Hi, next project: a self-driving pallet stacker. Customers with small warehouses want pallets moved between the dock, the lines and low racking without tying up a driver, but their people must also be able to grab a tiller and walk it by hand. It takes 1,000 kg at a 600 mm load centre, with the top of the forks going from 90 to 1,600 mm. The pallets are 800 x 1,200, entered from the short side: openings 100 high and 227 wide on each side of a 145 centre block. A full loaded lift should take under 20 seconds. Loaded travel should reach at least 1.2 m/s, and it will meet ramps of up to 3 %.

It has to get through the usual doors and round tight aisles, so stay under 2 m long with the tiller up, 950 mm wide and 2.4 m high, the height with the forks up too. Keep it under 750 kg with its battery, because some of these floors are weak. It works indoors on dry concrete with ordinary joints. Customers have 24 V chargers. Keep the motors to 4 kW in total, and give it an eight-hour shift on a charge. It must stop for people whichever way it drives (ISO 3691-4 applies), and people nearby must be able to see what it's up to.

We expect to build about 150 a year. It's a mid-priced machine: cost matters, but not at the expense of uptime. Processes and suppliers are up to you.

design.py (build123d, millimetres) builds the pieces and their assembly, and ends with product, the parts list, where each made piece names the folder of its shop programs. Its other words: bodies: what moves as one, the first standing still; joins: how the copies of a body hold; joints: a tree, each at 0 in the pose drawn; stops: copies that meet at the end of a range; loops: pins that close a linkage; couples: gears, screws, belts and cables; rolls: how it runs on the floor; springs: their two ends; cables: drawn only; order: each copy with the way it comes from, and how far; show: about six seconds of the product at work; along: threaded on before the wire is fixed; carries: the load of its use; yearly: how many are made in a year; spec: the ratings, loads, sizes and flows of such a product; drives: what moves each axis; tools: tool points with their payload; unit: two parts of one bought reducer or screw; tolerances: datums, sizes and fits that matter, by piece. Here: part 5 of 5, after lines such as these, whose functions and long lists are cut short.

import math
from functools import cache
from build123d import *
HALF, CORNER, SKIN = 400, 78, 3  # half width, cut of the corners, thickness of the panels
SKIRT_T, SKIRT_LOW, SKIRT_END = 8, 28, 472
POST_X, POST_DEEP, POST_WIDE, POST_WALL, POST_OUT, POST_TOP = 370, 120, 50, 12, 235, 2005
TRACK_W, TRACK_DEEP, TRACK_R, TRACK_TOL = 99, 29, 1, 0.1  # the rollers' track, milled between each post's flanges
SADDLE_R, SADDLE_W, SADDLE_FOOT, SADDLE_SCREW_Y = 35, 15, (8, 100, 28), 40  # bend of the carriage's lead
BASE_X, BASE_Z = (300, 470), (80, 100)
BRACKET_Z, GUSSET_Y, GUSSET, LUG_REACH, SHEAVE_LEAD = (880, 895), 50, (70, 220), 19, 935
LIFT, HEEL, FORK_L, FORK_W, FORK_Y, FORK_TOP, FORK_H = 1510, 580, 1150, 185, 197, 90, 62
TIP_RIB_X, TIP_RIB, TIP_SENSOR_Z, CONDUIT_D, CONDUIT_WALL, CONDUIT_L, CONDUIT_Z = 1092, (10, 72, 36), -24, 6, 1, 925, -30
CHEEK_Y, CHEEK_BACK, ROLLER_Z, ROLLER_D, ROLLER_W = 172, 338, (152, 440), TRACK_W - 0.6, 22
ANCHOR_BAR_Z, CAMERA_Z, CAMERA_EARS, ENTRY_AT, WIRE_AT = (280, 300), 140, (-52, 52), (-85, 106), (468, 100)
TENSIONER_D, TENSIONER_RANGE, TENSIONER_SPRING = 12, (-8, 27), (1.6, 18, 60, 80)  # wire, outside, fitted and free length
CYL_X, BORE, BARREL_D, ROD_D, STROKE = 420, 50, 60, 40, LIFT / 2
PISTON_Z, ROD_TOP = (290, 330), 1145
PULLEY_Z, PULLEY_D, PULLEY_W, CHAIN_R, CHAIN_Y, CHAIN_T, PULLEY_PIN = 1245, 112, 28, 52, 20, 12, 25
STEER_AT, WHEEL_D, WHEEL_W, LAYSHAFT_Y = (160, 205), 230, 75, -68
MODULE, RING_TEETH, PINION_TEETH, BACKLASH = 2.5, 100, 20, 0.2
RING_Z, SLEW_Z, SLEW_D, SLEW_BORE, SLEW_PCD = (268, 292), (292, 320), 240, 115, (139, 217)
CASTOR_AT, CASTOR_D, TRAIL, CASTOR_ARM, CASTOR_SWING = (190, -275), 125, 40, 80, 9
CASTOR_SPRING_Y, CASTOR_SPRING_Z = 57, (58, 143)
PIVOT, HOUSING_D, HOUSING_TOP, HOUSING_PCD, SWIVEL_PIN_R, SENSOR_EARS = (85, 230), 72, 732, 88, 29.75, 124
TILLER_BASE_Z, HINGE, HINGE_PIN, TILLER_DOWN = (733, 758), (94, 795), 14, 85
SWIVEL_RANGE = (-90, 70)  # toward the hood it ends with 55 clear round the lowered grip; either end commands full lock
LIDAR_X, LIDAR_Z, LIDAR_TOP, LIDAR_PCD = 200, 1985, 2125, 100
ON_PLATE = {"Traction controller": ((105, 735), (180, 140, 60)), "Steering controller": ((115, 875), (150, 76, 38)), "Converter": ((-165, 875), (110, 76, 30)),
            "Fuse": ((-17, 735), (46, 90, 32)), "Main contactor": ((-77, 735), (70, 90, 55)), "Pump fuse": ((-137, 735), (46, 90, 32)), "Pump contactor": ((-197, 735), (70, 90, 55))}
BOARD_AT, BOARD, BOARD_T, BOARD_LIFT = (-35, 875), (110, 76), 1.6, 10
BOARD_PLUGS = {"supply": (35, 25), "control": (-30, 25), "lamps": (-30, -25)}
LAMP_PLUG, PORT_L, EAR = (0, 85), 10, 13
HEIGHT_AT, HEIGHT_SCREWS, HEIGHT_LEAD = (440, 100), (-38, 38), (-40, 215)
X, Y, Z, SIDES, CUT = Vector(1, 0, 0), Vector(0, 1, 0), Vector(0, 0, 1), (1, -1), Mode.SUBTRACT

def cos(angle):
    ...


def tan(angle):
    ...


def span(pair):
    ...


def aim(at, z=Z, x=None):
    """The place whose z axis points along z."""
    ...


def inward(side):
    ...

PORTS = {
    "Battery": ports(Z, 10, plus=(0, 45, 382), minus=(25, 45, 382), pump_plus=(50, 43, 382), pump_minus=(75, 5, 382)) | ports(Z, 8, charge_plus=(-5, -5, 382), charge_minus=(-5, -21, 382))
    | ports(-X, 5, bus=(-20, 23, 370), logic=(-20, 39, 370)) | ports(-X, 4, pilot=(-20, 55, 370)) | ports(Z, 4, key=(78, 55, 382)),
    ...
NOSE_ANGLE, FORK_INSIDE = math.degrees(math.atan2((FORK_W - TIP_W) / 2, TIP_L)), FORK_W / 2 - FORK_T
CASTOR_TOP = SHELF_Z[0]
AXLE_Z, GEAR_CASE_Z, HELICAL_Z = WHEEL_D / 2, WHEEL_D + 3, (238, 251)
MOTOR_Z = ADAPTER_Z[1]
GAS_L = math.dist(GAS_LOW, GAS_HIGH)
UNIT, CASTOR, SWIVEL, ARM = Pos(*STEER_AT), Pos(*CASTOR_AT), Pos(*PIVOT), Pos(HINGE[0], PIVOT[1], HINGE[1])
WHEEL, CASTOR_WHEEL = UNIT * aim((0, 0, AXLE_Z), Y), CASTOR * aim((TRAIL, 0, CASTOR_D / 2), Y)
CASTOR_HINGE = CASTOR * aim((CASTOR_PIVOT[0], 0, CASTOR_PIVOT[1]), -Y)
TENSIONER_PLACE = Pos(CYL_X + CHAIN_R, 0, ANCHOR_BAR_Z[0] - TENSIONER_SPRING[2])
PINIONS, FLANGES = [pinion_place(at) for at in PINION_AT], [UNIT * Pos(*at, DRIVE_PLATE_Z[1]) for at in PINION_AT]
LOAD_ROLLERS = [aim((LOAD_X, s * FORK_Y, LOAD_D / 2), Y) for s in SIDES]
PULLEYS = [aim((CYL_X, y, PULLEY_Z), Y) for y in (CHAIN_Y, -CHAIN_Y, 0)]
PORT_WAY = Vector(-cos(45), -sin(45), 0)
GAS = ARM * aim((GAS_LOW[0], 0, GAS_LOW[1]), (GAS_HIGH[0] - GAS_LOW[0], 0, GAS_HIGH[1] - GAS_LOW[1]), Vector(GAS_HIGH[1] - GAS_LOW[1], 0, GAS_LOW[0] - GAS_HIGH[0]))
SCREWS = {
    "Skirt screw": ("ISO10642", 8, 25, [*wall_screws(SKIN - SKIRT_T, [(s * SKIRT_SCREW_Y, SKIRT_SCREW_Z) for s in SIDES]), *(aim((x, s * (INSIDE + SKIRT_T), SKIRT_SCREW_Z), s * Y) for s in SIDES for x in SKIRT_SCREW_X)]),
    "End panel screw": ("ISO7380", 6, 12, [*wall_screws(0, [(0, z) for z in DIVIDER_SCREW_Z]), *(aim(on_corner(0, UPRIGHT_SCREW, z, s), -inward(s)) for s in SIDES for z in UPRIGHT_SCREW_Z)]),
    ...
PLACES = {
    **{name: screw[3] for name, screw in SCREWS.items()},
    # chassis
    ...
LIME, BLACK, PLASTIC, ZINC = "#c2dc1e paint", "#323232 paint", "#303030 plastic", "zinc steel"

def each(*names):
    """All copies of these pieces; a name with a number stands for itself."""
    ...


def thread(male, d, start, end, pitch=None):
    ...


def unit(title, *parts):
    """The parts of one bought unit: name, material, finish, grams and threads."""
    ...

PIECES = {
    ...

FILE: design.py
    **unit("lithium iron phosphate battery 24 V 200 Ah, with BMS, thermistors, keyed contactor, fused charge contactor, disconnect plug and handles",
           ("Battery", "steel case with cells", "#55595c paint", 52000)),
    **unit("charging socket 2-pole 24 V 80 A, with pilot contacts", ("Charging socket", "PC", PLASTIC, 120)),
    **unit("speaker 70 mm, 8 ohm 5 W", ("Speaker", "steel", BLACK, 130)),
    **unit("AC traction controller 24 V 200 A, safe torque off, with a fused 40 A outlet", ("Traction controller", "aluminium", PLASTIC, 1700)),
    **unit("steering controller 24 V 40 A, safe torque off", ("Steering controller", "aluminium", PLASTIC, 450)),
    **unit("isolated converter 24 V to 24 V, 200 W", ("Converter", "aluminium", "aluminium", 400)),
    **unit("fuse holder with fuse 150 A", ("Fuse", "PA6", PLASTIC, 130)),
    **unit("pump fuse holder with fuse 150 A", ("Pump fuse", "PA6", PLASTIC, 130)),
    **unit("DC pump controller 24 V 150 A, with a current-controlled 1.5 A valve output, CAN", ("Pump controller", "aluminium", PLASTIC, 1100)),
    **unit("contactor 24 V 200 A, with mirror contact", ("Main contactor", "PA6 and copper", "#777777 plastic", 450)),
    **unit("pump contactor 24 V 150 A, with mirror contact", ("Pump contactor", "PA6 and copper", "#777777 plastic", 450)),
    **unit("safety controller PL d, 24 V 8 W, with three two-pole, pulse-tested safety outputs of 2 A", ("Safety controller", "PC", "yellow plastic", 550)),
    **unit("fanless industrial computer 24 V 35 W", ("Computer", "aluminium", "#55595c paint", 1400)),
    **unit("grommet 14 x 8 for 3 mm sheet", ("Grommet", "rubber EPDM", "black rubber", 2)),
    **unit("cable bush 20 x 14", ("Harness bush", "rubber EPDM", "black rubber", 2)),
    **unit("cable bush 25 x 19", ("Post bush", "rubber EPDM", "black rubber", 3)),
    **unit("cable gland M12 x 1.5 for 3 to 6.5 mm", ("Cable gland", "PA6", PLASTIC, 3, thread(True, 12, (0, 0, 0), (0, 0, -8), 1.5))),
    **unit("cable bush 8.5 x 4", ("Cable bush", "rubber EPDM", "black rubber", 1)),
    **unit("M8 distribution box, 4 ways, 24 V", ("Lamp splitter", "PA6", PLASTIC, 60)),
    **unit("wireless client 24 V 5 W", ("Radio", "PC", "#777777 plastic", 200)),
}

CARRIAGE = ["Carriage plate", "Carriage cheek", "Anchor bar", "Fork", "Fork stiffener", "Roller stub", "Side pad", "Roller circlip", "Mast roller inner ring", "Pallet camera", "Camera screw", "Pallet sensor", "Wire screw",
            "Heel bar", "Heel gusset", "Nose splice", "Tip rib", "Tip screw", "Tip sensor", "Fork conduit", "Pad screw", "Pad lock nut", "Carriage module", "Module screw", "Tensioner spring",
            *(f"{name}-{k}" for name in ("Chain anchor", "Anchor nut", "Anchor lock nut") for k in (3, 4))]
BODIES = {
    "chassis": ["Base plate-1"],
    "drive unit": each("Gearbox housing", "Ring gear", "Slewing inner ring", "Ring gear screw", "Motor adapter", "Adapter screw", "Traction motor stator", "Motor screw", "Brake", "Brake screw", "Traction encoder", "Encoder screw"),
    "drive wheel": each("Gearbox output", "Drive wheel", "Drive tyre", "Wheel screw"),
    "layshaft": each("Gearbox layshaft"),
    "rotor": each("Gearbox input", "Traction motor rotor", "Brake disc", "Traction encoder hub", "Hub set screw-1"),
    "steering pinion": each("Steering motor output", "Steering pinion-1", "Pinion washer-1", "Pinion screw-1"),
    "encoder pinion": each("Steering encoder shaft", "Steering pinion-2", "Pinion washer-2", "Pinion screw-2"),
    "castor": each("Castor fork", "Castor spring"), "castor arm": each("Castor arm"), "castor wheel": each("Castor wheel", "Castor tyre"),
    "left load roller": ["Load roller-1", "Load bearing-1", "Load bearing-2"], "right load roller": ["Load roller-2", "Load bearing-3", "Load bearing-4"],
    "carriage": each(*CARRIAGE), "tensioner": each("Lead tensioner", "Tensioner circlip", "Cable gland-2"),
    **{f"mast roller {k}": [f"Mast roller-{k}"] for k in (1, 2, 3, 4)},
    "ram": each("Piston rod", "Piston", "Piston seal", "Piston guide ring", "Crosshead foot", "Crosshead cheek", "Crosshead bar", "Crosshead screw", "Pulley pin", "Pulley circlip"),
    **{f"chain pulley {k}": [f"Chain pulley-{k}", f"Pulley bush-{k}"] for k in (1, 2)}, "cable sheave": each("Cable sheave"),
    "tiller base": each("Tiller shaft", "Tiller base", "Tiller lug", "Hinge bush", "Base set screw", "Spring dowel", "Tiller bearing inner ring", "Tiller sensor hub", "Hub set screw-2", "Shaft circlip", "Friction plug", "Plug spring"),
    "tiller": each("Tiller arm", "Tiller cheek", "Tiller front", "Hinge pin", "Hinge circlip", "Tiller stop pin", "Spring pin", "Spring circlip", "Tiller head", "Reversing pad", "Throttle paddle", "Tiller head screw",
                   "Switch bracket", "Brake switch"),
    "spring rod": each("Gas spring rod"), "spring tube": each("Gas spring tube"),
}


def way(place):
    return place.z_axis.direction


def joint(name, kind, on, place, moves=None, **more):
    return {"name": name, "type": kind, "on": on, "moves": moves or name, "at": list(place.position), "axis": list(way(place)), **more}


def spring(copy, lower, upper, length):
    name, _, k = copy.partition("-")
    foot = PLACES[name][int(k) - 1].position
    return {"copy": copy, "from": [lower, list(foot)], "to": [upper, list(foot + Z * length)]}


def joined(how, first, *others):
    return [[a, b, how] for a in each(first) for b in each(*others)]


def pairs(how, first, second):
    return [[a, b, how] for a, b in zip(each(first), each(second))]


def put(names, toward=None, travel=None, **more):
    return {"put": each(*names.split(", ")), **({"from": list(toward), "travel": travel} if toward else {}), **more}


def along(names, *moves):
    return put(names, path=[list(move) for move in moves])


def axially(name, travel=None, sense=1, only=None):
    """Steps that put the copies in along their own axes, one step for each direction."""
    steps = {}
    for k, place in enumerate(PLACES[name], 1):
        if not only or k in only:
            steps.setdefault(tuple(round(v, 6) for v in way(place) * sense), []).append(f"{name}-{k}")
    return [{"put": names, "from": list(toward), "travel": travel or SCREWS[name][2] + 5} for toward, names in steps.items()]


def group(name, *steps):
    return {"group": name, "steps": list(steps)}


# MIG welds; the chassis, carriage, crosshead, cylinder, visor and tiller parts are coated after welding.
JOINS = [
    # The jig holds both posts parallel by blocks that fill their tracks, and no bead is laid in a track.
    *joined("weld", "Base plate", "Leg bar", "Skirt block", "Left post", "Right post", "Bulkhead", "Left wing", "Right wing"),
    *joined("weld", "Leg tie-1", "Leg bar-1", "Leg bar-2"), *joined("weld", "Leg tie-2", "Leg bar-3", "Leg bar-4"),
    *joined("weld", "Left post", "Bulkhead", "Left wing", "Stop shelf-1", "Middle crossmember", "Top crossmember"), *joined("weld", "Right post", "Bulkhead", "Right wing", "Stop shelf-2", "Middle crossmember", "Top crossmember"),
    *joined("weld", "Left post", "Guard lug-1", "Guard lug-2", "Guard lug-3"), *joined("weld", "Right post", "Guard lug-4", "Guard lug-5", "Guard lug-6"),
    *joined("weld", "Bulkhead", "Divider", "Drive frame", "Battery shelf", "Cylinder bracket", "Fixing lug-1", "Fixing lug-2"), *joined("weld", "Divider", "Drive frame", "Battery shelf", "Skirt bar"),
    *joined("weld", "Bracket gusset", "Bulkhead", "Cylinder bracket"),
    *joined("weld", "Drive frame", "Left wing", "Corner upright-1"), *joined("weld", "Battery shelf", "Right wing", "Corner upright-2"),
    *joined("weld", "Corner upright-1", "Scanner shelf", "Fixing lug-3", "Panel rail-1"), *joined("weld", "Corner upright-2", "Fixing lug-4", "Panel rail-2"),
    *joined("weld", "Left wing", "Stop shelf-1", "Panel rail-1"), *joined("weld", "Right wing", "Stop shelf-2", "Panel rail-2"),
    *joined("weld", "Carriage plate", "Carriage cheek", "Anchor bar", "Fork", "Heel gusset"), *joined("weld", "Anchor bar", "Carriage cheek"),
    *(join for k in (1, 2) for join in joined("weld", f"Fork-{k}", f"Heel bar-{k}", *(f"{name}-{n}" for name in ("Fork stiffener", "Nose splice") for n in (2 * k - 1, 2 * k)))),
    # Each heel is a box of fillet welds: strap, heel bar and stiffeners meet cheek and gusset behind the plate.
    *(join for k in (1, 2) for join in joined("weld", f"Heel bar-{k}", f"Fork stiffener-{2 * k - 1}", f"Fork stiffener-{2 * k}")),
    *(join for first in ("Fork", "Heel bar") for second in ("Carriage cheek", "Heel gusset") for join in pairs("weld", first, second)),
    *([a, b, "weld"] for a, b in zip(each("Fork stiffener"), ("Heel gusset-1", "Carriage cheek-1", "Carriage cheek-2", "Heel gusset-2"))),
    *pairs("solder", "Fork conduit", "Fork"),  # brazed by torch
    *joined("weld", "Carriage cheek-1", "Roller stub-1", "Roller stub-2"), *joined("weld", "Carriage cheek-2", "Roller stub-3", "Roller stub-4"),
    *joined("weld", "Cylinder barrel", "Cylinder base"), *joined("weld", "Crosshead cheek", "Crosshead foot", "Crosshead bar"),
    *joined("weld", "Tiller base", "Tiller lug"), *joined("weld", "Tiller cheek", "Tiller arm", "Tiller front"), *joined("weld", "Tiller cheek-2", "Switch bracket"),
    *joined("weld", "Visor band", "Visor floor", "Visor roof"), *joined("weld", "Head panel", "Screen bracket"),
    *pairs("press", "Side pad", "Roller stub"), *pairs("press", "Mast roller inner ring", "Roller stub"), *pairs("snap", "Roller circlip", "Roller stub"),
    *joined("press", "Load roller-1", "Load bearing-1", "Load bearing-2"), *joined("press", "Load roller-2", "Load bearing-3", "Load bearing-4"),
    *pairs("press", "Pulley bush", "Chain pulley"), *pairs("press", "Hinge bush", "Tiller lug"), *joined("press", "Rod wiper", "Cylinder gland"),
    *joined("snap", "Pulley circlip", "Pulley pin"), *joined("snap", "Hinge circlip", "Hinge pin"), *joined("snap", "Spring circlip", "Spring pin"), *joined("snap", "Shaft circlip", "Tiller shaft"),
    *joined("press", "Tiller shaft", "Tiller base"), *joined("press", "Tiller housing", "Swivel pin"),
    *joined("press", "Tiller stop pin", "Tiller cheek"), *joined("press", "Spring dowel", "Tiller lug"), *joined("snap", "Grommet", "Head panel"), *joined("press", "Cable bush", "Visor band"),
    *([bush, plate, "press"] for bush, plate in zip(each("Harness bush"), each("Drive frame", "Battery shelf", "Bulkhead"))),
    *joined("press", "Drive plate pin", "Drive plate", "Drive frame"),
    *joined("glue", "Hood", "Hood tab"),  # methacrylate structural adhesive
    *joined("press", "End panel", "Panel stud"),  # self-clinching studs
    *pairs("glue", "Signal lens", "Signal lamp base"),  # clear silicone
    *joined("press", "Left post", "Post bush-1", "Post bush-2"), *joined("press", "Right post", "Post bush-3", "Post bush-4"), *joined("snap", "Tensioner circlip", "Lead tensioner"),
]

ORDER = [
    # chassis weldment
    put("Base plate"), put("Leg bar", -Z, 60), put("Leg tie", X, 60), put("Skirt block", -Z, 60), put("Left post, Right post", Z, 60), put("Bulkhead", -X, 60),
    put("Cylinder bracket", X, 200), put("Bracket gusset", X, 200), put("Middle crossmember, Top crossmember, Guard lug", -X, 60), put("Left wing", Y, 200), put("Right wing", -Y, 200),
    put("Divider", -X, 60), put("Drive frame, Battery shelf", -X, 440), put("Corner upright-1", Y, 80), put("Corner upright-2", Z, 60), put("Scanner shelf", -Z, 60), put("Fixing lug, Stop shelf", Z, 1500),
    put("Skirt bar", -X, 60), put("Panel rail-1", Y, 40), put("Panel rail-2", -Y, 40),
    *axially("Harness bush", 15), *axially("Post bush", 15), *axially("Cable gland", 15, only=(1,)),
    *(along(f"Harness cover-{k}", -s * Y * 10, X * 15, -s * Y * 60) for k, s in zip((1, 2), SIDES)), *axially("Harness cover screw"),
    put("Mast guard", X, 160), *axially("Guard washer", 10), *axially("Guard screw"), put("Lead saddle", X, 160), *axially("Saddle screw"),
    # wheels
    *(group(f"load roller {k}", put(f"Load roller-{k}"), *(put(f"Load bearing-{n}, Load bearing inner ring-{n}", s * Y, 20) for n, s in zip((2 * k - 1, 2 * k), SIDES))) for k in (1, 2)),
    put("@load roller 1, @load roller 2", -Z, 90), put("Load roller shim", -Z, 90), put("Roller axle-1", Y, 170), put("Roller axle-2", -Y, 170), *axially("Axle set screw", 35),
    put("Castor plate, Castor fork, Castor arm, Castor spring, Castor wheel, Castor tyre", -Z, 180), *axially("Castor screw"),
    put("Safety scanner-1", -inward(1), 100), put("Safety scanner-2", -inward(-1), 100), *axially("Scanner screw"), put("Safety scanner-3", X, 100), *axially("Fork scanner screw"),
    along("Safety controller, Computer, Radio", -X * 80, Z * 700), *axially("Computer screw", only=range(1, 7)),
    # drive unit
    along("Drive plate", Z * 60, -X * 28, Z * 260, -X * 300), *axially("Drive plate screw"), put("Drive plate pin", Z, 45),
    put("Steering motor, Steering motor output, Steering encoder, Steering encoder shaft", Z, 80), *axially("Flange screw"), put("Steering pinion", -Z, 40), *axially("Pinion washer", 10), *axially("Pinion screw"),
    group("wheel unit", put("Gearbox housing, Gearbox input, Gearbox layshaft, Gearbox output"), put("Drive wheel, Drive tyre", Y, 100), *axially("Wheel screw"),
          put("Ring gear", Z, 100), put("Slewing outer ring, Slewing inner ring", Z, 80), *axially("Ring gear screw")),
    put("@wheel unit", -Z, 370), *axially("Slewing screw"), put("Buffer sleeve, Steering buffer", Z, 25), *axially("Buffer screw"),
    put("Motor adapter", Z, 300), *axially("Adapter screw"),
    group("motor", put("Traction motor stator, Traction motor rotor"), put("Brake, Brake disc", Z, 80), *axially("Brake screw"), put("Traction encoder, Traction encoder hub", Z, 30), *axially("Encoder screw"), *axially("Hub set screw", 25, only=(1,))),
    put("@motor", Z, 300), *axially("Motor screw"),
    # lift
    # The seal is stretched over the piston, and the split guide ring is sprung over it
    group("ram", put("Piston"), put("Piston seal", in_place="opened"), put("Piston guide ring", in_place="opened"), put("Piston rod", Z, 30)),
    group("gland", put("Cylinder gland"), put("Rod wiper", Z, 15)),
    group("cylinder", put("Cylinder barrel"), put("Cylinder base", -Z, 40), put("@ram", Z, 860), put("@gland", Z, 80), *axially("Breather", 10)),
    *(group(f"anchor {k}", put(f"Chain anchor-{k}"), put(f"Anchor lock nut-{k}", -Z, 55)) for k in (1, 2, 3, 4)),
    put("@anchor 1, @anchor 2", Z, 45), *axially("Anchor nut", 30, only=(1, 2)),
    put("@cylinder", Z, 1950), *axially("Cylinder screw"), along("Burst valve", PORT_WAY * 45, X * 150), put("Height encoder", X, 100), *axially("Height encoder screw"),
    *(group(f"fork {k}", put(f"Fork-{k}"), put(f"Heel bar-{k}", -Z, 70), *(put(f"{name}-{2 * k - 1}, {name}-{2 * k}", -Z, 70) for name in ("Nose splice", "Fork stiffener")), put(f"Fork conduit-{k}", -Z, 70)) for k in (1, 2)),
    group("tensioner", put("Lead tensioner"), *axially("Cable gland", 15, only=(2,)), put("Tensioner spring", Z, 100)),
    group("carriage", put("Carriage plate"), put("Carriage cheek", -X, 50), put("Anchor bar", -X, 240), put("@fork 1, @fork 2", X, 120), put("Heel gusset", -X, 90), *axially("Roller stub", 35),
          put("Tip rib", -Z, 70), *axially("Tip screw"),
          # Each track is gauged after welding, and takes the grade of roller that leaves 0.3 to 0.8 of play over the whole lift.
          put("Mast roller-1, Mast roller inner ring-1, Mast roller-2, Mast roller inner ring-2", Y, 40), put("Mast roller-3, Mast roller inner ring-3, Mast roller-4, Mast roller inner ring-4", -Y, 40),
          *axially("Roller circlip", 10), *axially("Side pad", 20), *axially("Pad screw"), *axially("Pad lock nut", 20),
          put("Pallet camera, Carriage module", -X, 30), *axially("Camera screw"), *axially("Module screw"), *axially("Pallet sensor", 25), *axially("Tip sensor", 25), *axially("Wire screw"),
          put("@tensioner", -Z, 100), put("Tensioner circlip", Z, 10), put("@anchor 3, @anchor 4", Z, 45), *axially("Anchor nut", 30, only=(3, 4))),
    put("@carriage", Z, 2050), put("Top stop", X, 120), *axially("Top stop screw"), *axially("Top limit switch", 25), *axially("Switch lock nut", 15),
    group("crosshead", put("Crosshead foot"), put("Crosshead cheek-1", Y, 20), put("Crosshead cheek-2", -Y, 20), put("Crosshead bar-2", Z, 40), put("Crosshead bar-1", Z, 20)),
    put("@crosshead", X, 100), *axially("Crosshead screw"),
    *(group(f"pulley {k}", put(f"Chain pulley-{k}"), put(f"Pulley bush-{k}", Y, 35)) for k in (1, 2)),
    put("@pulley 1, @pulley 2", X, 140), put("Cable sheave", X, 140), put("Pulley pin", -Y, 105), put("Pulley circlip", Y, 10),
    group("power unit", put("Pump manifold"), put("Pump motor", Z, 30), put("Oil tank", -Z, 30), *axially("Power unit screw")), along("@power unit", -X * 80, Z * 900), *axially("Pump screw"),
    along("Pump controller", -X * 80, Z * 300), *axially("Computer screw", only=(7, 8)),
    # electrics
    # In service the battery slides out at the end panel, with its clamp and the front tie rod off.
    put("Tie rod", Z, 460), put("Battery", Z, 450), put("Battery clamp", Z, 80), *axially("Clamp nut", 15),
    group("pivot", put("Tiller housing"), put("Tiller bearing-2, Tiller bearing inner ring-2", -Z, 110), put("Bearing spacer", -Z, 100), put("Tiller bearing-1, Tiller bearing inner ring-1", -Z, 20), put("Swivel pin", Z, 30)),
    group("bridge", put("Top shelf"), put("@pivot", Z, 30), *axially("Housing screw"), put("Tiller sensor, Tiller sensor hub", -Z, 20), *axially("Sensor screw"),
          put("Tiller cover", Z, 120), *axially("Cover screw"), put("Lead clamp", Z, 20), *axially("Lead clamp screw")),
    put("@bridge", Z, 80), *axially("Shelf screw"),
    group("controls", put("Controller plate"), put(", ".join(ON_PLATE), -X, 30), *axially("Controller screw"), *axially("Board standoff", 10), put("Output board", -X, 20), *axially("Board screw")),
    along("@controls", Z * 600, -X * 400), *axially("Controller plate screw"),
    put("Console", -X, 60), *axially("Console screw"), put("Key switch, Key, Charge gauge, Gauge face, Reset button, Reset button head, Emergency stop, Emergency stop head", Z, 60), *axially("Button nut", 55),
    # head
    group("screen", put("Head panel"), put("Screen bracket", -X, 20), put("Grommet", X, 10), put("Screen, Screen glass", -X, 20), *axially("Screen screw", 40)),
    put("@screen", -X, 60), *axially("Head panel screw"),
    group("lidar", put("Levelling plate"), put("Lidar base, Lidar window, Lidar cap", Z, 20), *axially("Lidar screw")),
    *(group(f"lamp {k}", put(f"Signal lamp base-{k}"), *axially("Signal lens", 20, only=(k,)), *axially("Lamp board", 20, -1, (k,)), *axially("Lamp board screw", only=(2 * k - 1, 2 * k))) for k in (1, 2)),
    group("head", put("Visor band"), put("Visor floor", -Z, 280), put("Visor roof", Z, 30), put("Lamp splitter", X, 220), *axially("Splitter screw"), put("Blue lamp bracket", -X, 20), put("Blue lamp", -X, 30), *axially("Blue lamp screw"),
          *axially("Jack screw"), put("@lidar", Z, 90), *axially("Levelling screw"), *axially("Cap standoff", 15),
          *axially("Cable bush", 10), put("@lamp 1", Y, 20), put("@lamp 2", -Y, 20), *axially("Signal lamp screw")),
    put("@head", -X, 200), put("Visor shim", X, 60), *axially("Visor screw"),
    put("Head cap", Z, 120), *axially("Cap screw"),
    # tiller and covers
    # The hood carries no control and no lead. In service its five screws come out, and it is lifted 300 along the posts and drawn off over the lowered tiller.
    group("hood", put("Hood"), along("Hood tab-1", X * 10, -Z * 70), *(along(f"Hood tab-{k}", inward(s) * 10, -Z * 70) for k, s in zip((2, 3), SIDES))),
    along("@hood", Z * 130, -X * 460), *axially("Hood washer", 10), *axially("Hood screw"),
    group("arm", put("Tiller arm"), put("Tiller cheek-1", Y, 20), put("Tiller cheek-2", -Y, 20), put("Tiller front", -X, 20), put("Switch bracket", X, 50), *axially("Brake switch", 12)),
    group("tiller", put("Tiller base"), put("Tiller lug", Z, 20), *axially("Hinge bush", 20), put("Tiller shaft", -Z, 35), *axially("Base set screw", 30), put("Gas spring rod, Gas spring tube", Z, 60), put("Spring dowel", -Y, 65),
          put("@arm", Z, 190), put("Hinge pin", -Y, 85), put("Hinge circlip", Y, 10), put("Tiller stop pin", -Y, 80), put("Spring pin", -Y, 70), put("Spring circlip", Y, 10),
          put("Tiller head, Reversing pad, Throttle paddle", Z, 50), *axially("Tiller head screw"), put("Plug spring", -Z, 30), put("Friction plug", -Z, 15)),
    put("@tiller", Z, 160), put("Shaft circlip", -Z, 10), *axially("Hub set screw", 20, only=(2,)),
    group("insert", put("Socket insert"), put("Charging socket", X, 20), *axially("Socket screw")),
    group("end panel", put("End panel"), *axially("Panel stud", 15, -1), put("@insert, Speaker", X, 20), *axially("Stud nut", 15)),
    put("@end panel", -X, 100), *axially("End panel screw"), *axially("Hood front screw"), put("Side panel-1", Y, 20), put("Side panel-2", -Y, 20), *axially("Side panel screw"), put("Skirt", -X, 500), *axially("Skirt screw"),
]


def port(copy, label=None, kind=None):
    """The mouth of a socket: its body, its place and the way out of it."""
    name, _, k = copy.partition("-")
    table = PORTS[kind or name]
    at, out, _ = table[label] if label else next(iter(table.values()))
    return end_on(f"{name}-{k or 1}", at + out * PORT_L, out)


def end_on(copy, at, out):
    name, _, k = copy.partition("-")
    place = PLACES[name][int(k) - 1] * aim(at, out)
    return next((body for body, members in BODIES.items() if copy in members), "chassis"), place.position, way(place)


def on_board(label):
    return end_on("Output board-1", (*BOARD_PLUGS[label], BOARD_T), Z)


def cable(d, finish, start, end, *route):
    """A run from start to end with rounded corners. The route names the bodies that carry it and lists its corners:
    "z600" goes to that height, "x300,y50" goes aslant, "x" goes to the end's x, "+20" runs straight out of the socket, and "r52" gives that corner its own radius."""
    body, at, out = start
    corners = [(body, at, 0)]
    for stretch in route:
        if stretch in BODIES:
            body = stretch
            continue
        for move in stretch.split():
            words = {word[0]: word[1:] for word in move.split(",")}
            at = Vector(*(old if axis not in words else float(words[axis] or last) for axis, old, last in zip("xyz", at, end[1]))) + out * float(words.get("+", 0))
            corners.append((body, at, float(words.get("r", 3.5 * d))))
    corners.append((*end[:2], 0))
    through = [start]
    for (_, a, _), (body, b, radius), (_, c, _) in zip(corners, corners[1:], corners[2:]):
        u, v = (b - a).normalized(), (c - b).normalized()
        half = u.get_angle(v) / 2
        through += [(body, b - u * radius * tan(half), u), (body, b + (v - u).normalized() * radius * (1 / cos(half) - 1), (u + v).normalized()), (body, b + v * radius * tan(half), v)] if half > 0.1 else [(body, b, u)]
    through.append((end[0], end[1], -end[2]))
    apart = [here for here, there in zip(through, through[1:]) if (here[1] - there[1]).length > 0.1] + through[-1:]
    return {"d": d, "finish": finish, "through": [[body, [round(v, 2) for v in at], [round(v, 3) for v in out]] for body, at, out in apart]}


RED, DARK, ORANGE, GREY, GREEN = "red rubber", "black rubber", "orange rubber", "grey rubber", "green rubber"
SAFETY, TRACTION, PUMP, MODULE_BOX = "Safety controller", "Traction controller", "Pump controller", "Carriage module"
CONDUIT_Y = FORK_Y - FORK_INSIDE + CONDUIT_D / 2
OVER, FRONT_RUN, REAR_RUN = f"z{PULLEY_Z + CHAIN_R},r{CHAIN_R}", f"x{CYL_X + CHAIN_R}", f"x{CYL_X - CHAIN_R}"
CABLES = [
    # lift: two LH0844 leaf chains, the pressure hose (SAE 100 R7, bore 6, 190 bar) and the height encoder's wire, all drawn as round cables
    *(cable(CHAIN_T, "blackened steel", end_on(f"Chain anchor-{k}", (0, 0, 50), Z), end_on(f"Chain anchor-{k + 2}", (0, 0, 50), Z), "ram", OVER, f"{FRONT_RUN},r{CHAIN_R}") for k in (1, 2)),
    cable(12, DARK, port("Burst valve"), port("Pump manifold", "pressure"), "x268,y-152 y-220 z y"),
    cable(1, "steel", end_on("Height encoder-1", (WIRE_AT[0] - HEIGHT_AT[0], 0, 82), Z), end_on("Wire screw-1", (0, 0, 5), Z)),
    # drive branch
    cable(10, RED, port("Battery", "plus"), port("Fuse", "line"), "z640 y x"),
    cable(10, RED, port("Fuse", "load"), port("Main contactor", "line"), "+35 y"),
    cable(10, RED, port("Main contactor", "drives"), port(TRACTION, "plus")),
    cable(10, DARK, port("Battery", "minus"), port(TRACTION, "minus"), "z y-20 x"),
    cable(8, DARK, port(TRACTION, "steering"), port("Steering controller", "supply")),
    cable(4, GREY, port("Main contactor", "coil"), port(SAFETY, "main_contactor"), "x208 z685 y252 x z600 y,z560"),
    # pump branch
    cable(10, RED, port("Battery", "pump_plus"), port("Pump fuse", "line"), "z640 x"),
    cable(10, RED, port("Pump fuse", "load"), port("Pump contactor", "line"), "+35 y"),
    cable(10, RED, port("Pump contactor", "load"), port(PUMP, "plus"), "y z"),
    cable(10, DARK, port("Battery", "pump_minus"), port(PUMP, "minus"), "z740 y-255 x295 y z"),
    cable(10, RED, port(PUMP, "motor_plus"), port("Pump motor", "plus")),
    cable(10, DARK, port(PUMP, "motor_minus"), port("Pump motor", "minus")),
    cable(4, GREY, port(PUMP, "valve"), port("Pump manifold", "valve"), "z722 x275 y z"),
    cable(4, GREY, port("Pump contactor", "coil"), port(SAFETY, "pump_contactor"), "z580 x268,y-160 y-50 z y12 x295,y40 y"),
    cable(5, GREY, port(PUMP, "safety"), port(SAFETY, "pump"), "x310 z600 x268 y-35 z y12 x295,y40 y"),
    # charging, key and battery
    *(cable(8, finish, port("Charging socket", pole), port("Battery", f"charge_{pole}"), "z610 x") for pole, finish in (("plus", RED), ("minus", DARK))),
    cable(4, GREY, port("Charging socket", "battery"), port("Battery", "pilot"), "y z"),
    cable(4, GREY, port("Charging socket", "safety"), port(SAFETY, "charger"), "y-65 z565 x268 z y12 x295,y40 y"),
    cable(4, GREY, port("Key switch", "battery"), port("Battery", "key"), "z952 x262 y-113 z610 x,y"),
    cable(5, GREY, port("Battery", "bus"), port(TRACTION, "bus"), "x100 z y-15 x"),
    cable(5, DARK, port("Battery", "logic"), port("Converter", "battery"), "x85 z595 y-240 x320 z x"),
    cable(4, GREY, port("Charge gauge", kind="Button"), port(TRACTION, "gauge"), "z955 y z925 x"),
    # drive unit: each lead hangs in a free loop beside the motor. From terminal to clamp a phase is 720 long or more, and needs 400 at full lock.
    *(cable(8, ORANGE, port("Traction motor stator", phase), port(TRACTION, phase), "z554", "chassis", f"y{lane} z400 x80 z{z} x y") for phase, lane, z in (("u", 44, 592), ("v", 27, 580), ("w", 61, 568))),
    cable(4, GREY, port("Brake"), port(SAFETY, "brake"), "z596", "chassis", "x122,y80 z440 x92 z608 x235 y x"),
    cable(5, GREY, port("Traction motor stator", "sensor"), port(TRACTION, "sensor"), "+53", "chassis", "z385 y z608 x"),
    cable(5, GREY, port("Traction encoder"), port(SAFETY, "speed"), "+20", "chassis", "y345 z430 x200 z580 x315 z y"),
    cable(8, ORANGE, port("Steering motor"), port("Steering controller", "motor"), "y15 x190 z604 x y260 z"),
    cable(5, GREY, port("Steering encoder"), port(SAFETY, "angle"), "z455 y360 z y"),
    # tiller: down the arm, behind the hinge pin and through the hollow shaft
    cable(5, DARK, port("Tiller head", "bus"), port(SAFETY, "tiller"), "z875 x81,y240,z835", "tiller base", "x84,z797 x85,z783 y230,z760", "chassis", "z570 y x260 z"),
    cable(4, GREY, port("Brake switch", kind="Barrel sensor"), port("Tiller head", "switch"), "z885 x,y,z925"),
    cable(5, GREY, port("Tiller sensor"), port(SAFETY, "swivel"), "x175 y x270 z"),
    # stop circuit and sensors
    cable(5, GREY, port("Safety scanner-1", "left"), port(SAFETY, "left_scanner"), "+11 x175 z x285 y"),
    cable(5, GREY, port("Safety scanner-2", "right"), port(SAFETY, "right_scanner"), "+11 x175 z210 x260 y-60 z y15 x295 y"),
    cable(5, GREY, port("Safety scanner-3", "right"), port(SAFETY, "fork_scanner"), "+18 x350 y-43 z215 x268 z y12 x295,y40 y"),
    cable(5, GREY, port("Height encoder"), port(SAFETY, "height"), "x350 y-37 z215 x260 z y15 x295 y"),
    cable(4, GREY, port("Emergency stop-1", kind="Button"), port(SAFETY, "left_stop"), "z930 x405 y385 z520 x y"),
    cable(4, GREY, port("Emergency stop-2", kind="Button"), port(SAFETY, "right_stop"), "z965 x305,z970 y240 z y360 x"),
    cable(4, GREY, port("Key switch", "mode"), port(SAFETY, "key"), "z930 y330 x340 y373 z x,y358"),
    cable(4, GREY, port("Reset button", kind="Button"), port(SAFETY, "reset"), "z970 x260 y115 x295 y240 x z500 y360 z"),
    cable(5, GREY, port(TRACTION, "safety"), port(SAFETY, "traction"), "y240 x300 y x"),

    cable(5, GREY, port("Steering controller", "safety"), port(SAFETY, "steering"), "y245 x z730 y"),
    cable(5, GREY, on_board("control"), port(SAFETY, "board"), "x255 y45 z810 y x"),
    cable(5, GREEN, port("Computer", "safety"), port(SAFETY, "computer")),
    # logic supply and outputs
    cable(5, DARK, on_board("supply"), port("Converter", "board"), "x258 z942 x,y"),
    cable(5, DARK, port("Converter", "safety"), port(SAFETY, "supply"), "z955 y-115 z920 y z670 x"),
    cable(5, DARK, port("Converter", "computer"), port("Computer", "supply"), "z945 y-230 z910 y-265 x320 z830 x285 y z"),
    cable(3, GREY, port("Speaker"), port("Computer", "speaker"), "y-15 z560 x270 y z"),
    cable(5, GREEN, port("Computer", "radio"), port("Radio")),
    # carriage: a slack loop, the tensioner, over the sheave between the chains, and round the saddle into the gland
    cable(5, GREEN, port(MODULE_BOX, "computer"), port("Computer", "camera"), f"{FRONT_RUN} z140 y0", "tensioner", f"z{ANCHOR_BAR_Z[1]}", "ram", OVER, f"{REAR_RUN},r{CHAIN_R}",
          "chassis", f"z{SHEAVE_LEAD},r{SADDLE_R} x280 y270 z895 y z"),
    cable(5, GREEN, port("Pallet camera"), port(MODULE_BOX, "camera")),
    cable(4, GREY, port("Pallet sensor", kind="Barrel sensor"), port(MODULE_BOX, "pallet"), "x500 z x"),
    *(cable(3, GREY, port(f"Tip sensor-{k}", kind="Barrel sensor"), port(MODULE_BOX, label), f"x1570 x1520,y{s * CONDUIT_Y},z{FORK_TOP + CONDUIT_Z} x z") for k, s, label in ((1, 1, "left"), (2, -1, "right"))),
    # head: behind the covers in the posts
    cable(5, GREEN, port("Lidar base"), port("Computer", "lidar"), "x278 y-213.5,z1987 x336 y-220,z1940 z932 y-260 z975 x301 y z"),
    cable(4, GREY, port("Top limit switch", kind="Barrel sensor"), port(SAFETY, "limit"), "x272 y-213.5,z1981 x329 y-220,z1940 z932 y-255 x295 z635 y380 x z"),
    cable(5, GREEN, port("Screen"), port("Computer", "screen"), "x338 z1987 x285 y213.5 x336 y220,z1940 z932 y z835 x301 z"),
    cable(5, GREY, port("Lamp splitter", "board"), on_board("lamps"), "x286 y213.5 x329 y220,z1940 z932 y260 z810 x285 y x250 z"),
    cable(4, GREY, port("Lamp splitter", "blue"), port("Blue lamp"), "x170 x130,y60,z y"),
    cable(3, GREY, port("Lamp splitter", "left"), end_on("Lamp board-1", (*LAMP_PLUG, BOARD_T + 1.5), Y), "x305 y x"),
    cable(3, GREY, port("Lamp splitter", "right"), end_on("Lamp board-2", (*LAMP_PLUG, BOARD_T + 1.5), Y), "x282 y-110 x260,y-140 y-226 x305 y x"),
]

TRACK_FACES = [[s * TRACK_W / 2, POST_WIDE - TRACK_DEEP / 2, (POST_TOP - BASE_Z[1]) / 2] for s in SIDES]

product = {
    "name": "Autonomous pallet stacker truck with tiller",
    "yearly": 150,
    "pieces": PIECES,
    "bodies": BODIES,
    "joins": JOINS,
    "tolerances": dict.fromkeys(("Left post", "Right post"), {"datums": [TRACK_FACES[0]], "features": [{"at": TRACK_FACES[1], "place": TRACK_TOL, "ra": 3.2}]}),
    "joints": [
        joint("steer", "hinge", "chassis", UNIT * Pos(0, 0, SLEW_Z[0]), "drive unit", range=[-90, 90]),
        joint("traction", "hinge", "drive unit", WHEEL, "drive wheel"),
        joint("layshaft", "hinge", "drive unit", UNIT * Pos(0, LAYSHAFT_Y, HELICAL_Z[0])),
        joint("rotor", "hinge", "drive unit", UNIT * Pos(0, 0, MOTOR_Z)),
        joint("steering pinion", "hinge", "chassis", FLANGES[0]), joint("encoder pinion", "hinge", "chassis", FLANGES[1]),
        joint("castor", "hinge", "chassis", CASTOR * Pos(0, 0, CASTOR_TOP - 20)), joint("castor arm", "hinge", "castor", CASTOR_HINGE, range=[0, CASTOR_SWING]),
        joint("castor wheel", "hinge", "castor arm", CASTOR_WHEEL),
        joint("left load roller", "hinge", "chassis", LOAD_ROLLERS[0]), joint("right load roller", "hinge", "chassis", LOAD_ROLLERS[1]),
        joint("lift", "slide", "chassis", Pos(POST_X, 0, ROLLER_Z[0]), "carriage", range=[0, LIFT]),
        joint("tensioner", "slide", "carriage", TENSIONER_PLACE, range=list(TENSIONER_RANGE), holds_by="load"),  # the lead holds it against its spring
        *(joint(f"mast roller {k}", "hinge", "carriage", place) for k, place in enumerate(PLACES["Mast roller"], 1)),
        joint("ram", "slide", "chassis", Pos(CYL_X, 0, PISTON_Z[0]), range=[0, STROKE]),
        *(joint(name, "hinge", "ram", place) for name, place in zip(("chain pulley 1", "chain pulley 2", "cable sheave"), PULLEYS)),
        joint("tiller swivel", "hinge", "chassis", SWIVEL * Pos(0, 0, HOUSING_TOP), "tiller base", range=list(SWIVEL_RANGE), holds_by=["Friction plug-1", "Tiller housing-1"]),
        joint("tiller", "hinge", "tiller base", ARM * aim((0, 0, 0), -Y), range=[0, TILLER_DOWN], holds_by="hand"),  # let go, its gas spring raises it against the stop
        joint("spring rod", "hinge", "tiller base", GAS * aim((0, 0, 0), -Y)), joint("spring tube", "slide", "spring rod", GAS, range=[-33, 0]),
    ],
    "loops": [{"between": ["spring tube", "tiller"], "at": list((GAS * Pos(0, 0, GAS_L)).position), "axis": [0, 1, 0]}],
    "stops": [
        {"joint": "lift", "at": 0, "between": ["Carriage cheek-1", "Base plate-1"]}, {"joint": "lift", "at": LIFT, "between": ["Carriage cheek-1", "Top stop-1"]},
        {"joint": "ram", "at": 0, "between": ["Piston-1", "Cylinder base-1"]}, {"joint": "ram", "at": STROKE, "between": ["Piston-1", "Cylinder gland-1"]},
        *({"joint": "tiller", "at": at, "between": ["Tiller stop pin-1", "Tiller lug-1"]} for at in (0, TILLER_DOWN)),
        *({"joint": "tiller swivel", "at": at, "between": ["Tiller base-1", "Swivel pin-1"]} for at in SWIVEL_RANGE),
        *({"joint": "castor arm", "at": at, "between": ["Castor arm-1", "Castor fork-1"]} for at in (0, CASTOR_SWING)),
        *({"joint": "tensioner", "at": at, "between": [copy, "Anchor bar-1"]} for at, copy in zip(TENSIONER_RANGE, ("Tensioner circlip-1", "Lead tensioner-1"))),
    ],
    "springs": [
        *(spring(f"Castor spring-{k}", "castor arm", "castor", span(CASTOR_SPRING_Z)) for k in (1, 2)),
        spring("Tensioner spring-1", "tensioner", "carriage", TENSIONER_SPRING[2]),
    ],
    "couples": [
        {"follows": "steering pinion", "drive": "steer", "ratio": -RING_TEETH / PINION_TEETH, "between": ["Steering pinion-1", "Ring gear-1"]},
        {"follows": "encoder pinion", "drive": "steer", "ratio": -RING_TEETH / PINION_TEETH, "between": ["Steering pinion-2", "Ring gear-1"]},
        {"follows": "layshaft", "drive": "traction", "ratio": 5.6, "between": ["Gearbox layshaft-1", "Gearbox output-1"], "unit": True},
        {"follows": "rotor", "drive": "layshaft", "ratio": -4.8, "between": ["Gearbox input-1", "Gearbox layshaft-1"], "unit": True},
        {"follows": "ram", "drive": "lift", "ratio": STROKE / LIFT, "cable": True},  # it is the ram that drives the carriage, through two leaf chains
    ],
    "rolls": {"along": [1, 0, 0], "wheels": [["traction", "Drive tyre-1"], ["castor wheel", "Castor tyre-1"], ["left load roller", "Load roller-1"], ["right load roller", "Load roller-2"]], "driven_by": "traction"},
    "drives": [
        {"joint": "traction", "by": ["Traction motor stator-1", "Traction motor rotor-1"], "rated": 115, "peak": 260, "speed": 700, "brake": True},
        {"joint": "steer", "by": ["Steering motor-1", "Steering motor output-1"], "rated": 120, "peak": 240, "speed": 60},
        # Bore 50 through 2:1 chains: 127 bar lifts 12.5 kN, the relief valve opens at 13.7 kN. The cylinder stands on the ram's joint, and the brake is the power unit's check valve
        {"joint": "lift", "by": ["Cylinder barrel-1", "Piston rod-1"], "rated": 12500, "peak": 13700, "speed": 100, "brake": True},
    ],
    "tools": [{"on": "Fork-1", "at": [HEEL + 600, 0, FORK_TOP], "payload_kg": 1000}],  # both forks share it
    "carries": [{"on": ["Fork-1", "Fork-2"], "newtons": 9810}],
    # Rails; the battery's own contactor feeds them all, and only while the key is on
    #   Drives, 24 V 100 A, 235 A for seconds: disconnect plug, 150 A fuse, main contactor, traction controller; its own pair of 25 mm2 cores (red, black).
    #   Pump, 24 V 130 A: disconnect plug, 150 A pump fuse, pump contactor, pump controller; its own pair of 25 mm2 cores (red, black).
    #   Charging, 24 V 80 A: socket, two 16 mm2 cores (red, black), the battery's 100 A fuse and charge contactor. The socket is dead until its pilot contacts close.
    #   Logic, 24 V 8 A: the plug's fused auxiliary contacts feed the isolated converter, which feeds the safety controller, the computer and the output board (black, 2 x 1.5 mm2).
    # Drives
    #   Traction motor, 85 A, 200 A peak: traction controller, three 16 mm2 phases (orange), and a lead for speed and winding temperature.
    #   Steering motor, 15 A, 35 A peak: steering controller, fed from the traction controller's fused 40 A outlet; one hybrid cable carries phases and encoder (orange).
    #   Pump motor, 130 A, and lowering valve, 0 to 0.9 A: pump controller, which ramps both, on the height encoder's reading. It draws the valve's current from behind the pump contactor.
    # Safety outputs of the safety controller, each switched in both poles and pulse-tested, so that no single short holds a coil on (grey)
    #   Brake, 1.25 A: released on the traction controller's request, and only while the stop circuit is closed. With it the logic rail carries 165 W.
    #   Main and pump contactor coils, 0.5 A each; their mirror contacts come back on inputs, and a welded contactor bars the restart.
    # Inputs of the safety controller, each on its own two-channel cable, which also supplies it (grey)
    #   Two emergency stops, key, reset, three scanners, traction, steering and height encoders, top limit switch, charger pilot, tiller sensor, and tiller head with the brake switch.
    #   The same kind of cable gives the three drive controllers their logic supply, enable and commands. Each signal or logic cable has its return core in the same sheath.
    #   A stop, or the charger's plug, takes the enable off all three and drops the brake and both contactors, so that the lowering valve loses its supply in two places.
    #   By hand, the brake switch does the same to traction when the tiller is upright or right down.
    #   The top limit switch trips 16 under the stops; above it the forks only creep.
    #   The third scanner looks toward the forks, under a carriage that travels 300 up. Below that height the truck creeps at 0.3 m/s, and the tip sensors stop it. For longer runs forks first the forks are raised by 320.
    # Others
    #   Computer (green, Ethernet with supply): lidar, screen, radio, safety controller, carriage module; speaker (grey).
    #   Carriage module: pallet camera, pallet sensor and two tip sensors; it reports to the safety controller by a safety protocol over the Ethernet.
    #   Output board: blue lamp, 0.25 A, and two signal lamps, 0.06 A each, on two-core leads from the splitter in the visor. Traction controller: battery bus and charge gauge. There is no fan.
    "cables": CABLES,
    "order": ORDER,
    "show": [
        {"move": {"traction": 300}, "seconds": 1.2}, {"move": {"lift": 1400}, "seconds": 2}, {"move": {"steer": 60, "tiller swivel": 45, "tiller": 50}, "seconds": 0.8},
        {"move": {"steer": 0, "tiller swivel": 0, "tiller": 0}, "seconds": 0.6}, {"move": {"lift": 0}, "seconds": 1.4}, {"move": {"traction": 0}, "seconds": 1},
    ],
    "spec": {"grams": 620000, "size": [HEEL + FORK_L + SKIRT_T - SKIN, None, LIDAR_TOP], "volts": 24, "watts": 4000, "run_hours": 8, "loads": [{"in": "Cylinder barrel-1", "bar": 140}]},
}
